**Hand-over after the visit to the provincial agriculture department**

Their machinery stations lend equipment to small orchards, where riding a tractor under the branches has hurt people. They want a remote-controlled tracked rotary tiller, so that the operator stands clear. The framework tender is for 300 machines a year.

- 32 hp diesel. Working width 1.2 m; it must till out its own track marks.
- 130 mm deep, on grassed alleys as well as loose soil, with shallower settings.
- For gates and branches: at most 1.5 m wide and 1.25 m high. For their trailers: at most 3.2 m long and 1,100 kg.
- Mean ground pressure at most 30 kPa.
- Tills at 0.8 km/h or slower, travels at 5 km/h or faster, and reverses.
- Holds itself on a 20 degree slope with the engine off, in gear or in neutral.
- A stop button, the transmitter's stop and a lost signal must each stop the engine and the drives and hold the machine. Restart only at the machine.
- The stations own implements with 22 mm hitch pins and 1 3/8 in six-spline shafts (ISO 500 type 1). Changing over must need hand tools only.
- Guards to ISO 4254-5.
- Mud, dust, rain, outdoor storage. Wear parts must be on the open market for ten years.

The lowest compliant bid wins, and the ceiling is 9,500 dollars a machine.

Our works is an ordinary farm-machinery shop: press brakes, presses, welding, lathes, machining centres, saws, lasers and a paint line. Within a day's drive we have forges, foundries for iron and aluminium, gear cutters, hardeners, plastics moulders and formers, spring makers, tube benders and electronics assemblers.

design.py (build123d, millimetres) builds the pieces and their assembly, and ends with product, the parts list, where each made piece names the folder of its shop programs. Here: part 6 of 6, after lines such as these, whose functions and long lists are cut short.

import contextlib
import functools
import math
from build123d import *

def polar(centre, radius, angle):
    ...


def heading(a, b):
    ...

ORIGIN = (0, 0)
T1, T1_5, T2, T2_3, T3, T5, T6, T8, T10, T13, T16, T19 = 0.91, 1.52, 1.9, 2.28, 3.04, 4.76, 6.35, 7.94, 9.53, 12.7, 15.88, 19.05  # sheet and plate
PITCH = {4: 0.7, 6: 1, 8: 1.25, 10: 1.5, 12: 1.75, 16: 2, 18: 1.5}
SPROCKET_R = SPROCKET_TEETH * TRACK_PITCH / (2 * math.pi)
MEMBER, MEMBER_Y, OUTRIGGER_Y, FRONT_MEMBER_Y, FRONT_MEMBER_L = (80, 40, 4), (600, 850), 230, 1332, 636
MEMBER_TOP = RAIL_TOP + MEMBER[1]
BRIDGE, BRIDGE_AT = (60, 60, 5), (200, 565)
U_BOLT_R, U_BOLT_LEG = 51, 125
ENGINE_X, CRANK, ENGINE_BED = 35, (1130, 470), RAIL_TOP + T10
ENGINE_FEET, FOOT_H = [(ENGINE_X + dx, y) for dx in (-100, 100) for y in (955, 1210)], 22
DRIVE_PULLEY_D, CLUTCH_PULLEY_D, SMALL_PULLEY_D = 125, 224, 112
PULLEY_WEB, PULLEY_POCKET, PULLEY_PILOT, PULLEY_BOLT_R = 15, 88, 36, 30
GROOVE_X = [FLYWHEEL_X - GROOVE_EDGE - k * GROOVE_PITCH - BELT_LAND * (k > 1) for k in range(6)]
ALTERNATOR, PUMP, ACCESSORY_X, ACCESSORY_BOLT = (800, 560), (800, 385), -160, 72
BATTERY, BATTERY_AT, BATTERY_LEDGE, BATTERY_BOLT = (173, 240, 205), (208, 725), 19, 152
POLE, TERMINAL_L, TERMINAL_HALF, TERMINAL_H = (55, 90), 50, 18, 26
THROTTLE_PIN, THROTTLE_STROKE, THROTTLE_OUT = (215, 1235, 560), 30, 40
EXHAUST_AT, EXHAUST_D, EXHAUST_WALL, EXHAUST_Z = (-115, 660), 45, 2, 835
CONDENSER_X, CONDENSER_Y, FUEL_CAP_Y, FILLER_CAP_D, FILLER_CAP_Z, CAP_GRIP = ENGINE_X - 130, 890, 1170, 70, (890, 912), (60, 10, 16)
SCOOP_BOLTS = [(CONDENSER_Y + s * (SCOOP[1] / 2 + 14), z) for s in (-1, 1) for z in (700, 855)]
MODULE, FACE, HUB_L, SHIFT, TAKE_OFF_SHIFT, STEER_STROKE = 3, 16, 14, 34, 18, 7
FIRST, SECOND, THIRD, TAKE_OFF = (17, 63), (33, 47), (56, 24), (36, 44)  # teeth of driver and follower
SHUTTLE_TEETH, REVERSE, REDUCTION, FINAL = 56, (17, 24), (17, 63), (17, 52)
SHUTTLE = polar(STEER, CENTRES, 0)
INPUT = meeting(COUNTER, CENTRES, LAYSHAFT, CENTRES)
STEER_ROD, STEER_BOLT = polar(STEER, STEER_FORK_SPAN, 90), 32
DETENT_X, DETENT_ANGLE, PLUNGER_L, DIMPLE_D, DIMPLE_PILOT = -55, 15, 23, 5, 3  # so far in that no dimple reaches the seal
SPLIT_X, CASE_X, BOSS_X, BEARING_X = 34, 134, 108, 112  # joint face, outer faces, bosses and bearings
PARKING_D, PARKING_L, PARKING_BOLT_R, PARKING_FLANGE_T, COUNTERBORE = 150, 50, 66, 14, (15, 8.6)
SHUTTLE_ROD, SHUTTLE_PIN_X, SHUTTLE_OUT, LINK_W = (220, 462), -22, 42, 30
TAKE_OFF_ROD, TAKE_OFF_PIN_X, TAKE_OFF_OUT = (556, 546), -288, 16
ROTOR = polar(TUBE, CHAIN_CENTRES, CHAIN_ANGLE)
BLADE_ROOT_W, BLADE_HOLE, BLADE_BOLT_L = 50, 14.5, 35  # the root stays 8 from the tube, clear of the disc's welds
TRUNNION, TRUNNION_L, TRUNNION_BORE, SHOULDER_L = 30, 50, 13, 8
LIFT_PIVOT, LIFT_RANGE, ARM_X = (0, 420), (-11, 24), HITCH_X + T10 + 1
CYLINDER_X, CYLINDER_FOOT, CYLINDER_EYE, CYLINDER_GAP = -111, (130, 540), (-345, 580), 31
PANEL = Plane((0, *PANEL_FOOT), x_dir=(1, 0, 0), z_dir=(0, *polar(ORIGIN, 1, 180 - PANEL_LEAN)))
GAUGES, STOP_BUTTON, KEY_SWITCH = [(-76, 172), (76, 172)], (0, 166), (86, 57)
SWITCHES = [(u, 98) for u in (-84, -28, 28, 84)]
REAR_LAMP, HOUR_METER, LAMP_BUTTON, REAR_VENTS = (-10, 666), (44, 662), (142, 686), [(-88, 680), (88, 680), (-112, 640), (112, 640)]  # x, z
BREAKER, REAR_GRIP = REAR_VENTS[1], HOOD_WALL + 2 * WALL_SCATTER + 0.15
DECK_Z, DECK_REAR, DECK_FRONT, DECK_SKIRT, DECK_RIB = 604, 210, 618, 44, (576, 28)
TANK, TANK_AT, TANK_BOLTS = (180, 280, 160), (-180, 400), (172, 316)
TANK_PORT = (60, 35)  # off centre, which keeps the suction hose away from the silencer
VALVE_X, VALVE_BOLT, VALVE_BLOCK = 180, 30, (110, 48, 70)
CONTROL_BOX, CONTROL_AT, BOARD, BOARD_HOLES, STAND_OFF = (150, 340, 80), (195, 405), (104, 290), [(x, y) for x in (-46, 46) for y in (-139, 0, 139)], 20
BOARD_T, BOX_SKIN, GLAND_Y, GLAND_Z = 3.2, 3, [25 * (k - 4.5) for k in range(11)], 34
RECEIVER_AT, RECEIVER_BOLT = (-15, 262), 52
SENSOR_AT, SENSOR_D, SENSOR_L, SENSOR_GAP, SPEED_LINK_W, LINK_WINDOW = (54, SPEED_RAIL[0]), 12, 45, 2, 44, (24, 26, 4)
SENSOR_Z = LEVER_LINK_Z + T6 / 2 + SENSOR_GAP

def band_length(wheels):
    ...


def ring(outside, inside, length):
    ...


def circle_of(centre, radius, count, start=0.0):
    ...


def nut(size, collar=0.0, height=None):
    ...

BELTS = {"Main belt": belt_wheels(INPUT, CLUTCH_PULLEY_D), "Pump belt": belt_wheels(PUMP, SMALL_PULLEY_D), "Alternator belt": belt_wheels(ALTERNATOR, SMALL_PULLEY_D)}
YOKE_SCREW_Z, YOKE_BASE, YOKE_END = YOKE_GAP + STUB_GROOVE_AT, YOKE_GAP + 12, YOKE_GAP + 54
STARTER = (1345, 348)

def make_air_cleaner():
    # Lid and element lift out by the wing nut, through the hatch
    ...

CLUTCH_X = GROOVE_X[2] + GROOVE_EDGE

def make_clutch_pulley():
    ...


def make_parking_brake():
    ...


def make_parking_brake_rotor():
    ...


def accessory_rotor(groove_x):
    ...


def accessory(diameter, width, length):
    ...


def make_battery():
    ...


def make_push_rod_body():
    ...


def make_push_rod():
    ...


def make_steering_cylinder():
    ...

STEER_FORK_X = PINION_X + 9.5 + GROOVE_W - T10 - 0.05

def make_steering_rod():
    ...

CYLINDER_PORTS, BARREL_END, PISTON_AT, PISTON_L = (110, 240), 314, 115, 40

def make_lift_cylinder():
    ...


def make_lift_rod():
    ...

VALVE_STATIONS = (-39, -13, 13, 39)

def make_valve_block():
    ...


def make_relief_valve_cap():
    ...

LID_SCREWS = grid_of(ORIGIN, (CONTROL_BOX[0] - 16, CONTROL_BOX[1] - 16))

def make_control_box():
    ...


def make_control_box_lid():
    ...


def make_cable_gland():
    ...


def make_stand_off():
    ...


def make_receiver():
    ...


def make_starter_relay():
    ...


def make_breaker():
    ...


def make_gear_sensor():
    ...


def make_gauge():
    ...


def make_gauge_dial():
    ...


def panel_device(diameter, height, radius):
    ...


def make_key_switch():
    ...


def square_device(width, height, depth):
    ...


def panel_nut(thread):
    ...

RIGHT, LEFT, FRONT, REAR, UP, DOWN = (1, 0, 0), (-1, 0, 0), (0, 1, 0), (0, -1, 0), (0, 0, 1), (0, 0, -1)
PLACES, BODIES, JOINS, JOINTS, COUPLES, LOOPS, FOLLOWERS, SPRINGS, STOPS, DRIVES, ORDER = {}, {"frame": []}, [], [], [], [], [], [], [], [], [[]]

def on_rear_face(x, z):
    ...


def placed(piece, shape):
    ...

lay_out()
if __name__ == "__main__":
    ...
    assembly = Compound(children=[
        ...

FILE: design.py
        *placed("Clutch pulley", make_clutch_pulley()),  # Clutch pulley
        *placed("Parking brake", make_parking_brake()),  # Parking brake
        *placed("Parking brake rotor", make_parking_brake_rotor()),  # Parking brake rotor
        *placed("Alternator", accessory(120, 120, 100)),  # Alternator
        *placed("Alternator pulley", accessory_rotor(GROOVE_X[0])),  # Alternator pulley
        *placed("Pump", accessory(108, 76, 95)),  # Pump
        *placed("Pump pulley", accessory_rotor(GROOVE_X[1])),  # Pump pulley
        *placed("Battery", make_battery()),  # Battery
        *placed("Air cleaner", make_air_cleaner()),  # Air cleaner
        *placed("Push rod body", make_push_rod_body()),  # Push rod body
        *placed("Push rod", make_push_rod()),  # Push rod
        *placed("Steering cylinder", make_steering_cylinder()),  # Steering cylinder
        *placed("Steering rod", make_steering_rod()),  # Steering rod
        *placed("Lift cylinder", make_lift_cylinder()),  # Lift cylinder
        *placed("Lift rod", make_lift_rod()),  # Lift rod
        *placed("Valve block", make_valve_block()),  # Valve block
        *placed("Relief valve cap", make_relief_valve_cap()),  # Relief valve cap
        *placed("Control box", make_control_box()),  # Control box
        *placed("Control box lid", make_control_box_lid()),  # Control box lid
        *placed("Cable gland", make_cable_gland()),  # Cable gland
        *placed("Stand off", make_stand_off()),  # Stand off
        *placed("Receiver", make_receiver()),  # Receiver
        *placed("Starter relay", make_starter_relay()),  # Starter relay
        *placed("Breaker", make_breaker()),  # Breaker
        *placed("Breaker nut", panel_nut(10)),  # Breaker nut
        *placed("Gear sensor", make_gear_sensor()),  # Gear sensor
        *placed("Sensor nut", nut(SENSOR_D, height=6)),  # Sensor nut
        *placed("Gauge", make_gauge()),  # Gauge
        *placed("Gauge dial", make_gauge_dial()),  # Gauge dial
        *placed("Stop button", panel_device(30, 24, 7)),  # Stop button
        *placed("Key switch", make_key_switch()),  # Key switch
        *placed("Pilot lamp", panel_device(22, 12, 5)),  # Pilot lamp
        *placed("Push button", panel_device(24, 14, 3)),  # Push button
        *placed("Rear lamp", square_device(56, 64, 10)),  # Rear lamp
        *placed("Hour meter", square_device(48, 48, 8)),  # Hour meter
        *placed("Panel nut M22", panel_nut(22)),  # Panel nut M22
        *placed("Panel nut M52", panel_nut(52)),  # Panel nut M52
        *placed("Rubber pad", ring(28, 10, 15)),  # Rubber pad
        *placed("Rubber washer", ring(22, 9.7, 5)),  # Rubber washer
    ])

    S235, S355, C45, ALLOY, GEAR_STEEL, IRON = "mild steel S235", "structural steel S355", "steel C45", "alloy steel 42CrMo4", "case-hardening steel 16MnCr5", "cast iron"
    BLACK, HOUSING_PAINT, RED, ZINC, STEEL, RUBBER = "#1c1d21 paint", "#34363e paint", "#e8102e paint", "zinc steel", "steel", "black rubber"
    ENGINE = "diesel engine, one horizontal cylinder, water cooled with condenser and fan, 23.5 kW at 2200 rpm, with 12 V starter, fuel solenoid and senders"
    CLUTCH = "electromagnetic pulley clutch 12 V 60 W, 250 N m, four B grooves, with its own bearing and shaft seal"
    BRAKE = "spring-applied electromagnetic brake 12 V 40 W, 46 N m, bore 25, enclosed, with hand release"
    GENERATOR, GEAR_PUMP = "alternator 14 V 35 A with regulator and pulley", "hydraulic gear pump 4 cm3, 200 bar, with pulley"
    PUSH_ROD = "electric linear actuator 12 V 3 A, 500 N, 20 mm/s, stroke 50, with adjustable end switches and their signal contacts"
    STEERING_RAM, LIFT_RAM = "single-acting hydraulic pull cylinder 32/25 x 10, flanged, 180 bar", "hydraulic lift cylinder, bore 50, rod 25, stroke 85, 25 mm eyes, cap end vented, 180 bar"
    UNIVERSAL, PLUNGER = "guarded telescopic universal shaft, series 4, 1 3/8 in six-spline yokes, 460 N m", "sealed ball plunger M10, 6 mm ball, reinforced spring, 40 to 75 N, with thread lock"
    ENCLOSURE, GAUGE = "enclosure 340 x 150 x 80, IP65", "electric gauge 52 mm, 12 V"
    MANIFOLD = "hydraulic valve block, four 12 V 20 W solenoids, open centre, filter, 2 l/min flow control, load check valve, relief 140 bar"

    def bought(name, grams, finish=STEEL, material="steel", **more):
        return {"bought": name, "material": material, "finish": finish, "grams": grams, **more}

    def thread(male, size, start, way, length, pitch=None):
        return {"male": male, "d": size, "pitch": pitch or PITCH[size], "from": list(start), "to": list(Vector(start) + Vector(way) * length)}

    def stem(length):
        return [thread(True, 22, (0, 0, 0), DOWN, length, 1.5)]

    def belt_name(piece):
        return f"cogged V-belt BX, 17 x 11, pitch length {round(band_length(BELTS[piece]), -1):.0f}"

    def made(material, finish, *names):
        return {name: {"folder": name.lower().replace(" ", "_"), "material": material, "finish": finish} for name in names}

    def tank_port(end):
        return [TANK_AT[0] - end * TANK_PORT[0], TANK_AT[1] + end * (TANK[1] / 2 + 35), DECK_Z + T3 + TANK_PORT[1]]

    def running(seconds, crank, **moves):
        ratio = math.prod(a / b for a, b in ((DRIVE_PULLEY_D, CLUTCH_PULLEY_D), SECOND, (THIRD[1], SHUTTLE_TEETH), REDUCTION, FINAL))
        return {"move": {"engine": crank, "roll": math.radians(crank * ratio) * SPROCKET_R, **moves}, "seconds": seconds, "steady": True}

    ACCESSORY_THREADS = [thread(False, 8, (0, y, 0), DOWN, 14) for y in (-ACCESSORY_BOLT, ACCESSORY_BOLT)]

    def cable(diameter, *points, finish=RUBBER, ends_on=()):
        """A run through these corners, each rounded to three diameters; ends_on is the moving body that carries its last bend."""
        points = [Vector(p) for p in points]
        ways = [(b - a).normalized() for a, b in zip(points, points[1:])]
        through = [(points[0], ways[0])]
        for corner, before, after in zip(points[1:], ways, ways[1:]):
            reach = 3.1 * diameter * math.tan(math.radians(before.get_angle(after)) / 2)
            through += [(corner - before * reach, before), (corner + after * reach, after)]
        through.append((points[-1], ways[-1]))
        return {"d": diameter, "finish": finish, "through": [[ends_on if ends_on and k >= len(through) - 3 else "frame", list(p), list(w)] for k, (p, w) in enumerate(through)]}

    def from_board(gland, rise=0):
        y, z = CONTROL_AT[1] + GLAND_Y[gland], DECK_Z + GLAND_Z
        return [(CONTROL_AT[0] - BOARD[0] / 2 + 4, y, z), (LOOM_X, y, z)] + [(LOOM_X, y, z + rise)] * bool(rise)

    def from_supply(pole, rise=0):
        """Plus (1) and minus (-1) run from the board's battery terminal through the last gland side by side."""
        (x, y, z), *outside = [(x, y + 2 * pole, z) for x, y, z in from_board(-1, rise)]
        return [(x, CONTROL_AT[1] + 124.5 + 2.5 * pole, z), (x - 18 + pole, y, z), *outside]

    def to_plug(gland, x, y, layer, pole=0):
        """Cores that go on from a cable's end, over the relays, to a plug of the board; to each pole (-1, 1) of a power terminal goes one thick core."""
        start, plug, high = Vector(from_board(gland)[0]) + Vector(2 * pole, 0), (CONTROL_AT[0] + x + 2.5 * pole, CONTROL_AT[1] + y), DECK_Z + 54 + 4 * layer
        return cable(3, start, (start.X, start.Y, high), (*plug, high), (*plug, DECK_Z + GLAND_Z))

    def behind(at, depth):
        return PANEL.from_local_coords((*at, T2 - depth))

    def stem_end(at, depth):
        return (on_rear_face(*at) * Pos(Z=-depth)).position

    LOOM_X, POLE_X, POLE_Z = 70, BATTERY_AT[0] + POLE[0], MEMBER_TOP + T8 + BATTERY[2] + 11
    PLUS_Y, MINUS_Y, PORT_Y = BATTERY_AT[1] + POLE[1], BATTERY_AT[1] - POLE[1], BRIDGE_AT[0] - BRIDGE[0] / 2 - 24
    VALVES = [VALVE_X + x for x in VALVE_STATIONS]
    SUCTION_X, RETURN_X = tank_port(1)[0], tank_port(-1)[0]
    LIFT_PORT = polar(CYLINDER_FOOT, CYLINDER_PORTS[1], heading(CYLINDER_FOOT, CYLINDER_EYE))
    PANEL_LOOP = [(KEY_SWITCH, 36), *[(p, 36) for p in SWITCHES[::-1]], (GAUGES[0], 40)]
    PANEL_LINKS = [*zip(PANEL_LOOP, PANEL_LOOP[1:]), ((GAUGES[1], 40), PANEL_LOOP[1])]
    # One rail: 12 V from the 70 Ah battery, charged at 35 A by the alternator. The starter takes 250 A straight from it.
    # The plus clamp fuses the leads of alternator and starter relay at 50 A and the board's at 30 A; all else is behind the 20 A breaker, the stop button and the key, in series.
    # So the latched stop button leaves receiver, panel, starter and every relay dead. The cores through breaker, button and key are 2.5 mm2.
    # The 30 A master relay feeds all other relays and the energise-to-run fuel solenoid. Cranking sets it, and it holds itself only while the receiver sends RUN,
    # so the stop button, the transmitter's stop and a lost signal each stop the engine, open the clutch and let the parking brake on, and nothing comes back without the key.
    # The key reaches the 0.2 A coil of the starter relay, which switches the starter's 35 A solenoid, only while RUN is sent and CLUTCH is not.
    # The relays of clutch and brake pull in only while the shuttle's push rod closes one of its end contacts and the gear sensor finds the speed rail in a gear.
    # Eleven more channels switch twelve 10 A relays: clutch coil 5 A with brake coil 3.3 A, four valve solenoids 1.7 A each, and two for each 3 A push rod, which reverse it.
    # The receiver is set to shift only while the clutch is open, and to put the take-off out with reverse.
    # The engine's senders reach gauges and lamps through the board. Each run holds all the cores of its load; lugs, plugs and cable ties are left out
    CABLES = [
        cable(10, (POLE_X, PLUS_Y + TERMINAL_HALF, POLE_Z), (POLE_X, 890, POLE_Z), (POLE_X, 950, 365), (POLE_X, STARTER[0], 365), (80, STARTER[0], 365), finish="red rubber"),  # starter
        cable(10, (POLE_X - 9, MINUS_Y, POLE_Z), (200, MINUS_Y, POLE_Z), (160, 680, POLE_Z), (ENGINE_X + 78, 680, POLE_Z)),  # earth strap
        cable(6, (ACCESSORY_X + T6 + 100, 770, 590), (200, 770, 590), (POLE_X, PLUS_Y, 590), (POLE_X, PLUS_Y, POLE_Z - 11 + TERMINAL_H), finish="red rubber"),  # alternator
        cable(4, *from_supply(1), (LOOM_X, 585, 638), (220, 585, 638), (220, 630, 638), (220, PLUS_Y, 545), (220, PLUS_Y, POLE_Z - 11 + TERMINAL_H), finish="red rubber"),
        cable(4, *from_supply(-1, 30), (LOOM_X, 595, 668), (POLE_X, 595, 638), (POLE_X, MINUS_Y, 638), (POLE_X, MINUS_Y, POLE_Z + 7)),  # the board's supply
        cable(8, *from_board(6, 75), (135, 600, 713), (135, 950, 635), (135, 1000, 660), (125, 1000, 615)),  # fuel solenoid, starter relay, senders, throttle
        cable(5, (155, 970, 580), (253, 970, 600), (253, 1080, 560), (253, THROTTLE_PIN[1] - 108, 560)),  # on to the throttle push rod
        cable(3, (155, 958, 570), (280, 958, 570), (280, 890, 554), (280, MEMBER_Y[1] + 15, 554)),  # on to the starter relay's coil
        cable(4, (POLE_X + 13, PLUS_Y, POLE_Z - 11 + TERMINAL_H), (POLE_X + 13, PLUS_Y, 545), (POLE_X + 13, MEMBER_Y[1] - 15, 545), finish="red rubber"),  # its contact
        cable(4, (288, MEMBER_Y[1] + 15, 540), (288, 930, 540), (288, 980, 380), (288, 1330, 380), (80, 1330, 380), finish="red rubber"),  # starter solenoid
        cable(5, *from_board(3, 100), (50, 390, 738), (50, 575, 728), (30, 628, 690), (30, 628, 587), (30, 570, 587), (-150, 570, 587),
              (-190, TAKE_OFF_ROD[0] + 38, 587), (-190, TAKE_OFF_ROD[0] + 38, TAKE_OFF_ROD[1] + 19)),  # take-off push rod, back under the deck and away from the exhaust
        cable(5, *from_board(8, 62), (LOOM_X, 556, 700), (42, 628, 670), (42, 628, 587), (42, 545, 587), (-50, 545, 587), (-50, 545, 483), (-160, 545, 483),
              (-160, INPUT[0], 483), (-160, INPUT[0], INPUT[1] + 66), (CLUTCH_X + 22, INPUT[0], INPUT[1] + 66)),  # clutch coil, likewise
        cable(5, *from_board(7, 45), (-49, 400, 683), (-49, 120, 668), (-49, 120, 470), (-175, 160, 470), (-175, SHUTTLE[0], 410), (-175, SHUTTLE[0], SHUTTLE[1] + PARKING_D / 2)),  # brake coil
        cable(5, *from_board(5, 35), (-57, 360, 673), (-57, 108, 658), (-57, 108, 500), (-57, 170, 500), (-57, SHUTTLE_ROD[0] - 22, 495)),  # shuttle push rod and its end contacts
        cable(7, *from_board(4, 150), behind(STOP_BUTTON, 110), behind(STOP_BUTTON, 36)),
        cable(7, *[behind((STOP_BUTTON[0] + 7.5, STOP_BUTTON[1]), depth) for depth in (36, 100)], stem_end(BREAKER, 135), stem_end(BREAKER, REAR_GRIP + 32)),  # on to the breaker
        cable(8, *from_board(2, 80), behind(KEY_SWITCH, 90), behind(KEY_SWITCH, 36)),  # key, gauges, lamps and buttons
        *[cable(4, behind((a[0] - 6, a[1]), deep), behind((a[0] - 6, a[1]), 56), behind((b[0] + 6, b[1]), 56), behind((b[0] + 6, b[1]), end)) for (a, deep), (b, end) in PANEL_LINKS],
        cable(4, behind((KEY_SWITCH[0] + 7, KEY_SWITCH[1]), 36), behind((KEY_SWITCH[0] + 7, KEY_SWITCH[1]), 62), stem_end(LAMP_BUTTON, 66), stem_end(LAMP_BUTTON, 36)),
        cable(4, behind((KEY_SWITCH[0], KEY_SWITCH[1] - 7), 36), behind((KEY_SWITCH[0], KEY_SWITCH[1] - 7), 56), stem_end(HOUR_METER, 46), stem_end(HOUR_METER, 22)),
        cable(4, *[stem_end((LAMP_BUTTON[0] - 2, LAMP_BUTTON[1] - 7.5), depth) for depth in (36, 58)], stem_end(REAR_LAMP, 66), stem_end(REAR_LAMP, 22)),
        cable(7, *from_board(1, 52), (VALVES[0], PORT_Y + 8, 680), (VALVES[0], PORT_Y + 8, 648)),  # valve solenoids
        *[cable(3, (a + 3, PORT_Y, 648), (a + 3, PORT_Y, 662), (b - 3, PORT_Y, 662), (b - 3, PORT_Y, 648)) for a, b in zip(VALVES, VALVES[1:])],
        cable(7, *from_board(0), (LOOM_X, RECEIVER_AT[1] - 15, 622), (RECEIVER_AT[0] + 62, RECEIVER_AT[1] - 15, 622)),
        cable(4, *from_board(9, 36), (*SENSOR_AT, 674), (*SENSOR_AT, SENSOR_Z + SENSOR_L)),  # gear sensor
        *[to_plug(2, 7, 137, 1, pole) for pole in (-1, 1)], *[to_plug(4, -7, 137, 2, pole) for pole in (-1, 1)],  # key, stop button
        to_plug(0, 36, -18, 0), to_plug(2, 45, 103, 1), to_plug(6, 33, 103, 4),  # receiver, panel, engine
        to_plug(5, 14, 70, 3), to_plug(9, 12.5, 52.5, 5),  # the shuttle's end contacts, gear sensor
        # Hoses: suction, pressure, return, lift, right and left steering
        cable(19, (SUCTION_X, 580, 642), (SUCTION_X, 645, 642), (-185, 645, 545), (-185, 645, 450), (-100, 645, PUMP[1]), (-100, PUMP[0] - 38, PUMP[1])),
        cable(14, (ACCESSORY_X + T6 + 95, PUMP[0], 360), (90, PUMP[0], 360), (90, 572, 360), (VALVES[3], 572, 400), (VALVES[3], PORT_Y, 400), (VALVES[3], PORT_Y, 514)),
        cable(14, (109, PORT_Y + 12, 581), (0, PORT_Y + 12, 581), (RETURN_X, PORT_Y + 12, 642), (RETURN_X, 220, 642)),
        cable(12, (109, PORT_Y - 12, 581), (-24, PORT_Y - 12, 581), (-24, 40, 581), (-24, *LIFT_PORT), (CYLINDER_X + 42, *LIFT_PORT), ends_on="lift cylinder"),
        cable(10, (VALVES[2], PORT_Y, 514), (VALVES[2], PORT_Y, 475), (175, STEER_ROD[0], 425), (175, STEER_ROD[0], STEER_ROD[1] + 20)),
        cable(10, (VALVES[1], PORT_Y, 514), (VALVES[1], PORT_Y, 480), (120, 35, 438), (-175, 35, 438), (-175, STEER_ROD[0], 438), (-175, STEER_ROD[0], STEER_ROD[1] + 20)),
    ]

    product = {
        "name": "remote-controlled tracked rotary tiller",
        "yearly": 300,
        "pieces": {
            **made(S235, BLACK, "Bevel box lid", "Short sleeve", "Long sleeve", "Cross member", "Outrigger", "Front member", "Track beam", "Track plate",
                   "Tensioner plate", "Engine plate", "Hood post", "Accessory plate", "Gearbox stay", "Battery tray", "Battery clamp", "Idler fork leg",
                   "Idler fork web", "Push rod hanger", "Deck", "Deck rib", "Lever stand", "Belt guard", "Tank base", "Tank shell", "Tank end", "Tank boss",
                   "Chain case flange", "Chain case wall", "Chain case cover", "Housing ledge", "Housing knuckle", "Flap knuckle", "Upper rod lug", "Lower rod lug",
                   "Spring rod", "Trunnion", "Wrap guard", "Push rod lug", "Master shield", "Accessory gusset", "Tensioner boss",
                   "Bevel box cover", "Filler neck"),
            **made(S235, HOUSING_PAINT, "Rotor housing", "Flap"),
            **made(S235, ZINC, "Small end plate", "Large end plate", "Hinge rod", "Rotor shim"),
            **made(S355, ZINC, "Speed link", "Shuttle link", "Take off link", "Shift fork", "Speed rail", "Shuttle rail", "Take off rail"),
            **made(S355, BLACK, "Rail", "End flange", "Idler hub", "Idler wheel", "Sprocket", "Sprocket hub", "Axle tube", "Axle flange", "Hitch plate", "Bridge",
                   "Pivot boss", "Anchor lug", "Cylinder lug", "Arm lug", "Lift arm", "Left tube", "Right tube", "Tube flange", "Left side plate",
                   "Right side plate", "Rotor tube", "Rotor flange", "Blade disc", "Idle stub", "Skid leg", "Skid shoe", "Runner lug"),
            **made("wear steel 450 HB", BLACK, "Case runner"),
            **made(S355, STEEL, "Reverse bracket", "Reverse post"),
            **made(C45, BLACK, "Roller"),
            **made(C45, ZINC, "Roller axle", "Idler axle", "Hitch pin", "Cylinder pin"),
            **made(C45, STEEL, "Brake pin", "Spring seat", "Small spacer", "Large spacer", "Brake plate", "Pressure plate", "Chain tensioner", "Tensioner post"),
            **made(ALLOY, STEEL, "Axle", "Gearbox shaft", "Layshaft", "Input shaft", "Shuttle shaft", "Steering shaft", "Bevel shaft", "Pinion shaft", "Cross shaft",
                   "Reverse pin", "Steering fork"),
            **made(ALLOY, BLACK, "Left blade", "Right blade", "Drive stub", "Gear lever"),
            **made(GEAR_STEEL, STEEL, "First wheel", "Second wheel", "Third wheel", "Take off pinion", "Reverse pinion", "Reduction pinion", "Shuttle wheel",
                   "Take off wheel", "Cluster gear", "Reverse idler", "Final gear", "Centre gear", "Steering pinion"),
            **made(IRON, BLACK, "Left case", "Right case", "Bevel box", "Bearing cap", "Take off quill", "Input quill", "Rotor bearing housing", "Rotor cap",
                   "Engine pulley", "Brake flange"),
            **made(IRON, STEEL, "Brake anvil"),
            **made("ASA", "#e8102e plastic", "Console", "Bonnet"),
            **made(S235, RED, "Instrument plate", "Hatch", "Air scoop", "Scoop floor", "Scoop grille"),
            **made("stainless steel 304", "stainless steel", "Exhaust pipe"),
            **made("aluminium 5052-H32", "aluminium", "Rating plate"),
            **made("spring steel", "blackened steel", "Flap spring", "Steering spring"),
            **made("rubber NBR", "black rubber", "Lid gasket", "Chain case gasket"),
            **made("FR4", "green plastic", "Relay board"),
            "Bolt M6x35": {"bought": "ISO4017 M6x35"},
            "Bolt M6x12, thread lock": {"bought": "ISO4017 M6x12"},
            "Bolt M6x60, thread lock": {"bought": "ISO4017 M6x60"},
            "Bolt M8x10, thread lock": {"bought": "ISO4017 M8x10"},
            "Bolt M8x16, thread lock": {"bought": "ISO4017 M8x16"},
            "Bolt M8x20, thread lock": {"bought": "ISO4017 M8x20"},
            "Bolt M10x20, thread lock": {"bought": "ISO4017 M10x20"},
            "Bolt M10x25, thread lock": {"bought": "ISO4017 M10x25"},
            "Bolt M10x30, thread lock": {"bought": "ISO4017 M10x30"},
            "Bolt M10x50, thread lock": {"bought": "ISO4017 M10x50"},
            "Bolt M10x65, thread lock": {"bought": "ISO4017 M10x65"},
            "Bolt M12x25, thread lock": {"bought": "ISO4017 M12x25"},
            "Bolt M12x30, thread lock": {"bought": "ISO4017 M12x30"},
            "Bolt M12x35, thread lock": {"bought": "ISO4017 M12x35"},
            "Bolt M12x50": {"bought": "ISO4017 M12x50"},
            "Bolt M12x65": {"bought": "ISO4017 M12x65"},
            "Bolt M12x90": {"bought": "ISO4017 M12x90"},
            "Bolt M16x30, thread lock": {"bought": "ISO4017 M16x30"},
            "Bolt M16x50": {"bought": "ISO4017 M16x50"},
            "Bolt M16x130": {"bought": "ISO4017 M16x130"},
            "Lock nut M6": {"bought": "ISO7040 M6"},
            "Lock nut M8": {"bought": "ISO7040 M8"},
            "Lock nut M12": {"bought": "ISO7040 M12"},
            "Lock nut M16": {"bought": "ISO7040 M16"},
            "Nut M16": {"bought": "ISO4032 M16"},
            "Nut M12": {"bought": "ISO4032 M12"},
            "Nut M8": {"bought": "ISO4032 M8"},
            "Sensor nut": {"bought": "ISO4035 M12x1"},
            "Blade bolt": bought("hex blade bolt M14 x 1.5 x 35, class 10.9, plain shank 11", 66, ZINC, threads=[thread(True, 14, (0, 0, -11), DOWN, BLADE_BOLT_L - 11, 1.5)]),
            "Blade nut": bought("all-metal lock nut M14 x 1.5, class 10, ISO 10513", 26, ZINC, threads=[thread(False, 14, (0, 0, 0), UP, 14, 1.5)]),
            "Bolt M8x20": {"bought": "ISO4017 M8x20"},
            "Bolt M8x25": {"bought": "ISO4017 M8x25"},
            "Case screw, thread lock": {"bought": "ISO4762 M8x25"},
            "Flange screw, thread lock": {"bought": "ISO4762 M8x16"},
            "Yoke screw, thread lock": {"bought": "ISO4026 M8x12"},
            "Exhaust screw": {"bought": "ISO4026 M8x16"},
            "Panel screw": {"bought": "ISO7380 M6x16", "finish": ZINC},
            "Thumb screw": bought("knurled thumb screw M6 x 20, low, head 24 x 5, DIN 653", 21, ZINC, threads=[thread(True, 6, (0, 0, 0), DOWN, 20)]),
            "Rivet nut": bought("slotted blind rivet nut M6 for plastics, thin head, wall 1 to 5, steel", 3.4, ZINC, threads=[thread(False, 6, (0, 0, -4.5), DOWN, 6.5)]),
            "Box screw": {"bought": "ISO4762 M4x10"},
            "Rivet": {"bought": "RIVET 3x4"},
            "Case dowel": {"bought": "ISO2338 8x24"},
            "Quill dowel": {"bought": "ISO2338 8x16"},
            "Bearing 6205 inner": bought("sealed ball bearing 6205-2RS, 25 x 52 x 15", 45),
            "Bearing 6205 outer": bought("sealed ball bearing 6205-2RS, 25 x 52 x 15", 85),
            "Bearing NUP205 inner": bought("cylindrical roller bearing NUP 205 E, 25 x 52 x 15", 50),
            "Bearing NUP205 outer": bought("cylindrical roller bearing NUP 205 E, 25 x 52 x 15", 95),
            "Bearing 6208 inner": bought("ball bearing 6208, 40 x 80 x 18", 130),
            "Bearing 6208 outer": bought("ball bearing 6208, 40 x 80 x 18", 260),
            "Bearing 1208 inner": bought("self-aligning ball bearing 1208 C3, 40 x 80 x 18", 130),
            "Bearing 1208 outer": bought("self-aligning ball bearing 1208 C3, 40 x 80 x 18", 260),
            "Bearing 22208 inner": bought("spherical roller bearing 22208, 40 x 80 x 23", 180),
            "Bearing 22208 outer": bought("spherical roller bearing 22208, 40 x 80 x 23", 350),
            "Bearing 32007 inner": bought("taper roller bearing 32007, 35 x 62 x 18", 150),
            "Bearing 32007 outer": bought("taper roller bearing 32007, 35 x 62 x 18", 75),
            "Bearing 32008 inner": bought("taper roller bearing 32008 X, ISO 355 3CD, 40 x 68 x 19", 181),
            "Bearing 32008 outer": bought("taper roller bearing 32008 X, ISO 355 3CD, 40 x 68 x 19", 89),
            "Bearing 32208 inner": bought("taper roller bearing 32208, ISO 355 3DC, 40 x 80 x 24.75", 355),
            "Bearing 32208 outer": bought("taper roller bearing 32208, ISO 355 3DC, 40 x 80 x 24.75", 175),
            "Shoulder screw, thread lock": bought("shoulder screw ISO7379 10 x 8, M8", 19, ZINC, threads=[thread(True, 8, (0, 0, -SHOULDER_L), DOWN, 13)]),
            "Hinge split pin": bought("split pin ISO1234 4 x 20", 2, ZINC, set=True),
            "Rod split pin": bought("split pin ISO1234 4 x 22", 2, ZINC, set=True),
            "Hitch split pin": bought("split pin ISO1234 4 x 32", 3, ZINC, set=True),
            "Cylinder split pin": bought("split pin ISO1234 4 x 36", 3, ZINC, set=True),
            "Washer M12": {"bought": "ISO7089 M12"},
            "Washer M16": {"bought": "ISO7089 M16"},
            "Flange bolt M8x12, thread lock": bought("hex flange bolt M8 x 12, class 8.8, DIN 6921", 14, ZINC, threads=[thread(True, 8, (0, 0, 0), DOWN, 12)]),
            "Flange bolt M8x20, thread lock": bought("hex flange bolt M8 x 20, class 8.8, DIN 6921", 17, ZINC, threads=[thread(True, 8, (0, 0, 0), DOWN, 20)]),
            "Flange bolt M8x30, thread lock": bought("hex flange bolt M8 x 30, class 8.8, DIN 6921", 20, ZINC, threads=[thread(True, 8, (0, 0, 0), DOWN, 30)]),
            "Flange bolt M8x80, thread lock": bought("hex flange bolt M8 x 80, class 8.8, DIN 6921", 38, ZINC, threads=[thread(True, 8, (0, 0, 0), DOWN, 80)]),
            "Shim pack": bought("shim rings 12 x 18, DIN 988, a pack of about 2 mm", 2),
            "Large shim pack": bought("shim rings 22 x 30, DIN 988, a pack of about 2 mm", 5),
            "Pin shim": bought("shim ring 25 x 35 x 1, steel, DIN 988", 4),
            "Bonded seal": bought("bonded seal M10, 10.7 x 16 x 1.5, nitrile", 1, ZINC),
            "Rail seal": bought("metal-cased rod wiper with sealing lip 16 x 24 x 4, nbr", 3, RUBBER, "rubber NBR"),
            "Hood spacer": bought("steel spacer sleeve 10 x 8.2 x 22", 4, ZINC),
            "Fused terminal": bought("battery clamp with cover, a 30 A and a 50 A fuse, 12 V", 180, "red plastic", "PA6"),
            "Exhaust sleeve": bought("aluminised glass-fibre heat sleeve 45 x 55, 650 C, with steel ties", 40, "aluminium", "glass-fibre fabric", flexible=True),
            "Silencer jacket": bought("aluminised glass-fibre silencer jacket 104 x 120 x 200, 650 C, with steel ties", 180, "aluminium", "glass-fibre fabric", flexible=True),
            "Key": bought("parallel key DIN 6885 A 8 x 7 x 50", 21),
            "Brake key": bought("parallel key DIN 6885 A 8 x 7 x 25", 10),
            "Circlip": bought("shaft circlip DIN 471 32 x 1.5", 3.5, "blackened steel", "spring steel", flexible=True),
            "Wheel circlip": bought("shaft circlip DIN 471 25 x 1.2", 1.9, "blackened steel", "spring steel", flexible=True),
            "U bolt": bought("U-bolt M12 for 90 mm tube", 360, ZINC, threads=[thread(True, 12, (0, y, -U_BOLT_LEG), UP, 40) for y in (-U_BOLT_R, U_BOLT_R)]),
            "Arm bush": bought("wrapped bronze bush 22 x 25 x 15", 14, "bronze", "bronze"),
            "Axle seal": bought("rotary shaft seal 55 x 80 x 10, type AS, nbr", 30, RUBBER, "rubber NBR"),
            "Quill seal": bought("rotary shaft seal 45 x 62 x 8, type AS, nbr", 30, RUBBER, "rubber NBR"),
            "Input seal": bought("rotary shaft seal 50 x 80 x 8, type AS, nbr", 38, RUBBER, "rubber NBR"),
            "Rotor seal": bought("rotary shaft seal 50 x 72 x 8, type AS, nbr", 30, RUBBER, "rubber NBR"),
            "Wheel seal": bought("rotary shaft seal 25 x 52 x 7, type AS, nbr", 18, RUBBER, "rubber NBR"),
            "Brake seal": bought("rotary shaft seal 25 x 40 x 7, type AS, nbr", 9, RUBBER, "rubber NBR"),
            "Tube seal": bought("rotary shaft seal 40 x 52 x 7, type AS, nbr", 14, RUBBER, "rubber NBR"),
            "End cover": bought("sealing end cover 68 x 8, nbr", 20, RUBBER, "rubber NBR"),
            "Brake disc": bought("wet friction disc 88 x 2.6, sintered bronze on steel", 85, "bronze"),
            "Plunger body": bought(PLUNGER, 9, "blackened steel", threads=[thread(True, 10, (0, 0, 0), UP, PLUNGER_L)]),
            "Plunger ball": bought(PLUNGER, 1, material="hardened steel"),
            "Knob": bought("lever knob 42 mm with M8 stud", 55, "#d8281e plastic", "bakelite", threads=[thread(True, 8, (0, 0, 0), DOWN, 15)]),
            "Screw plug": bought("screw plug DIN 908 M18 x 1.5 with seal", 32, ZINC, threads=[thread(True, 18, (0, 0, 0), DOWN, 12)]),
            "Grease nipple": bought("straight cone grease nipple M6 x 1", 3, ZINC, threads=[thread(True, 6, (0, 0, 0), DOWN, 5.5)]),
            "Breather plug": bought("filler and breather plug M18 x 1.5", 30, "brass", "brass", threads=[thread(True, 18, (0, 0, 0), DOWN, 12)]),

            "Hose fitting": bought("hose fitting M18 x 1.5", 70, ZINC, threads=[thread(True, 18, (0, 0, 0), DOWN, 12)]),
            "Track": bought("rubber track 230 x 72 x 43 with steel cords", 42000, "#4a4642 rubber", "rubber", flexible=True),
            "Main belt": bought(belt_name("Main belt"), 380, RUBBER, "rubber", flexible=True),
            "Pump belt": bought(belt_name("Pump belt"), 200, RUBBER, "rubber", flexible=True),
            "Alternator belt": bought(belt_name("Alternator belt"), 200, RUBBER, "rubber", flexible=True),
            "Chain": bought("roller chain ISO 606 20B-1, 40 links with a connecting link", 4700),
            "Small chain wheel": bought("sprocket 20B-1, 10 teeth, hardened, splined bore", 1050),
            "Large chain wheel": bought("sprocket 20B-1, 13 teeth, hardened, splined bore", 1750),
            "Bevel pinion": bought("straight bevel pinion, module 5, 16 teeth, hub end 36, case hardened", 560, material="hardened steel"),
            "Bevel wheel": bought("straight bevel gear, module 5, 24 teeth, case hardened", 1350, material="hardened steel"),
            "Tiller bevel pinion": bought("straight bevel pinion, module 6, 16 teeth, case hardened", 1000, material="hardened steel"),
            "Tiller bevel wheel": bought("straight bevel gear, module 6, 24 teeth, case hardened", 1900, material="hardened steel"),
            "End yoke": bought(UNIVERSAL, 900, BLACK, threads=[thread(False, 8, (17.6, 0, YOKE_SCREW_Z), RIGHT, 9.4)]),
            "Joint cross": bought(UNIVERSAL, 650),
            "Sliding tube": bought(UNIVERSAL, 2000, BLACK),
            "Sliding shaft": bought(UNIVERSAL, 1800, BLACK),
            "Outer shield": bought(UNIVERSAL, 150, "black plastic", "PE"),
            "Inner shield": bought(UNIVERSAL, 140, "black plastic", "PE"),
            "Guard cone": bought("take-off guard cone 128 x 150 with hose clamp, for a 94 mm neck", 170, "black plastic", "PE"),
            "Engine": bought(ENGINE, 172000, "#2c2e30 paint", "cast iron", threads=[thread(False, 8, (EXHAUST_AT[0], EXHAUST_AT[1] + EXHAUST_D / 2, EXHAUST_Z + 20), FRONT, 8),
                             *[thread(False, 16, (*p, ENGINE_BED), UP, FOOT_H) for p in ENGINE_FEET], *[thread(False, 6, (CONDENSER_X, *p), RIGHT, 12) for p in SCOOP_BOLTS]]),
            "Flywheel": bought(ENGINE, 48000, BLACK, "cast iron", threads=[thread(False, 12, (*p, 0), DOWN, 26) for p in circle_of(ORIGIN, PULLEY_BOLT_R, 3)]),
            "Governor slide": bought(ENGINE, 110, ZINC),
            "Clutch coil": bought(CLUTCH, 4200, BLACK),
            "Clutch pulley": bought(CLUTCH, 11500, "blackened steel"),
            "Parking brake": bought(BRAKE, 4100, BLACK),
            "Parking brake rotor": bought(BRAKE, 450),
            "Alternator": bought(GENERATOR, 2600, "aluminium", "aluminium", threads=ACCESSORY_THREADS),
            "Alternator pulley": bought(GENERATOR, 1500, ZINC),
            "Pump": bought(GEAR_PUMP, 1900, "aluminium", "aluminium", threads=ACCESSORY_THREADS),
            "Pump pulley": bought(GEAR_PUMP, 1400, ZINC),
            "Battery": bought("lead-acid starter battery 12 V 70 Ah", 17000, "black plastic", "PP"),
            "Air cleaner": bought("dry air cleaner 120 x 155, 2 m3/min, lid with wing nut, elbow with clamp for a 44 mm inlet", 1100, BLACK),
            "Push rod body": bought(PUSH_ROD, 680, BLACK, "aluminium"),
            "Push rod": bought(PUSH_ROD, 220, "chrome", "stainless steel"),
            "Steering cylinder": bought(STEERING_RAM, 520, BLACK),
            "Steering rod": bought(STEERING_RAM, 370, "chrome", threads=[thread(False, 12, (0, 0, STEER_FORK_X + T10 - CASE_X), UP, 20)]),
            "Lift cylinder": bought(LIFT_RAM, 3500, BLACK),
            "Lift rod": bought(LIFT_RAM, 2440, "chrome"),
            "Valve block": bought(MANIFOLD, 3200, "blackened steel",
                                  threads=[thread(False, 18, (0, -VALVE_BLOCK[1], 0), FRONT, 14), *[thread(False, 8, (x, 0, 0), REAR, 24) for x in (-VALVE_BOLT, VALVE_BOLT)]]),
            "Relief valve cap": bought(MANIFOLD, 90, "brass", "brass", threads=[thread(True, 18, (0, 0, 0), DOWN, 10)]),
            "Control box": bought(ENCLOSURE, 480, "grey plastic", "PC", threads=[*[thread(False, 4, (*p, CONTROL_BOX[2]), DOWN, 10) for p in LID_SCREWS],
                              *[thread(False, 16, (-CONTROL_BOX[0] / 2, y, GLAND_Z), RIGHT, BOX_SKIN, 1.5) for y in GLAND_Y]]),
            "Control box lid": bought("lid with seal for enclosure 340 x 150, IP65", 185, "grey plastic", "PC"),
            "Cable gland": bought("cable gland M16 x 1.5, IP68", 8, "black plastic", "PA6", threads=[thread(True, 16, (0, 0, 0), DOWN, 8, 1.5)]),
            "Stand off": bought("hexagon standoff M4 x 20, female", 5, "brass", "brass", threads=[thread(False, 4, (0, 0, 0), UP, STAND_OFF)]),
            "Receiver": bought("radio receiver 433 MHz, 12 V, 12 switched channels with programmable interlocks, all off without signal, range 200 m, IP67", 260, "black plastic", "PC",
                           threads=[thread(False, 4, (*p, 0), UP, 10) for p in circle_of(ORIGIN, RECEIVER_BOLT, 2)]),
            "Starter relay": bought("sealed relay 12 V 70 A, coil 0.2 A, with bracket", 60, "black plastic", "PA6"),
            "Breaker": bought("thermal circuit breaker 12 V 20 A, push to reset, neck M10 x 1, splash-proof", 20, "black plastic", "PA6", threads=[thread(True, 10, (0, 0, 0), DOWN, 11, 1)]),
            "Breaker nut": bought("knurled panel ring nut M10 x 1", 1, "black plastic", "PA6", threads=[thread(False, 10, (0, 0, 0), UP, 6, 1)]),
            "Gear sensor": bought("inductive proximity sensor M12 x 1, flush, range 4 mm, PNP, normally open, 6 to 36 V 200 mA, IP67", 25, "chrome", "brass",
                                  threads=[thread(True, SENSOR_D, (0, 0, 0), UP, SENSOR_L, 1)]),
            "Gauge": bought(GAUGE, 110, "#303030 plastic", threads=[thread(True, 52, (0, 0, 0), DOWN, 40, 1.5)]),
            "Gauge dial": bought(GAUGE, 15, "white plastic", "PC"),
            "Stop button": bought("emergency stop button 22 mm, latching, 2 NC, 12 V 20 A", 50, "red plastic", "PA6", threads=stem(36)),
            "Key switch": bought("key switch 22 mm, off, run, start, 12 V 30 A", 80, "black plastic", "PA6", threads=stem(36)),
            "Pilot lamp": bought("pilot lamp 22 mm, 12 V 0.3 W", 20, "#8c1420 plastic", "PC", threads=stem(36)),
            "Push button": bought("latching push button 22 mm, 12 V 10 A", 30, "black plastic", "PA6", threads=stem(36)),
            "Rear lamp": bought("LED rear lamp 12 V 3 W", 60, "white plastic", "PC", threads=stem(22)),
            "Hour meter": bought("hour meter 48 x 48, 12 V", 50, "#5c4a3c plastic", "PC", threads=stem(22)),
            "Panel nut M22": bought("knurled panel ring nut M22 x 1.5", 2, "black plastic", "PA6", threads=[thread(False, 22, (0, 0, 0), UP, 6, 1.5)]),
            "Panel nut M52": bought("knurled panel ring nut M52 x 1.5", 6, "black plastic", "PA6", threads=[thread(False, 52, (0, 0, 0), UP, 6, 1.5)]),
            "Rubber pad": bought("rubber spacer 28 x 10 x 15, EPDM", 10, RUBBER, "rubber EPDM"),
            "Rubber washer": bought("rubber washer 22 x 9.7 x 5, EPDM", 2, RUBBER, "rubber EPDM"),
        },
        # Dowels, key, bushes, seals and end covers are drawn at nominal size; the oversize that they are sold with makes their press
        "bodies": BODIES, "joins": JOINS, "joints": JOINTS, "stops": STOPS, "loops": LOOPS, "couples": COUPLES, "followers": FOLLOWERS, "springs": SPRINGS,
        "drives": DRIVES, "order": ORDER[0],  # every weldment is welded and painted beforehand, not at the step where it is listed
        "digs": [name for name in BODIES["rotor"] if " blade" in name],
        "cables": CABLES, "rolls": {"along": list(FRONT), "wheels": []},  # no wheel touches the ground: it runs on its two tracks, and steers by braking one
        "tools": [{"on": "Rotor tube-1", "at": [0, *ROTOR], "payload_kg": 20}],  # the lift's load is the tiller itself; this is the soil that clings to it
        "show": [running(1, 4000, lift=12, throttle=THROTTLE_STROKE), running(1, 8000, lift=-6, flap=22), running(2.2, 17000), running(1.3, 22000, lift=LIFT_RANGE[1], flap=0),
                 {"move": {"throttle": 0, "left steering": STEER_STROKE, "right steering": STEER_STROKE}, "seconds": 0.5}],
        "spec": {"grams": 900000, "volts": 12, "size": [2800, None, None],
                 "loads": [{"on": "Skid shoe-1", "newtons": 2000, "way": list(RIGHT)}],  # a skid turn with the tiller down
                 "flows": [{"of": "oil", "bar": 0, "bore": 10, "in": tank_port(-1), "out": tank_port(1)}]},  # the tank; the rest of the circuit is hoses and bought units
    }
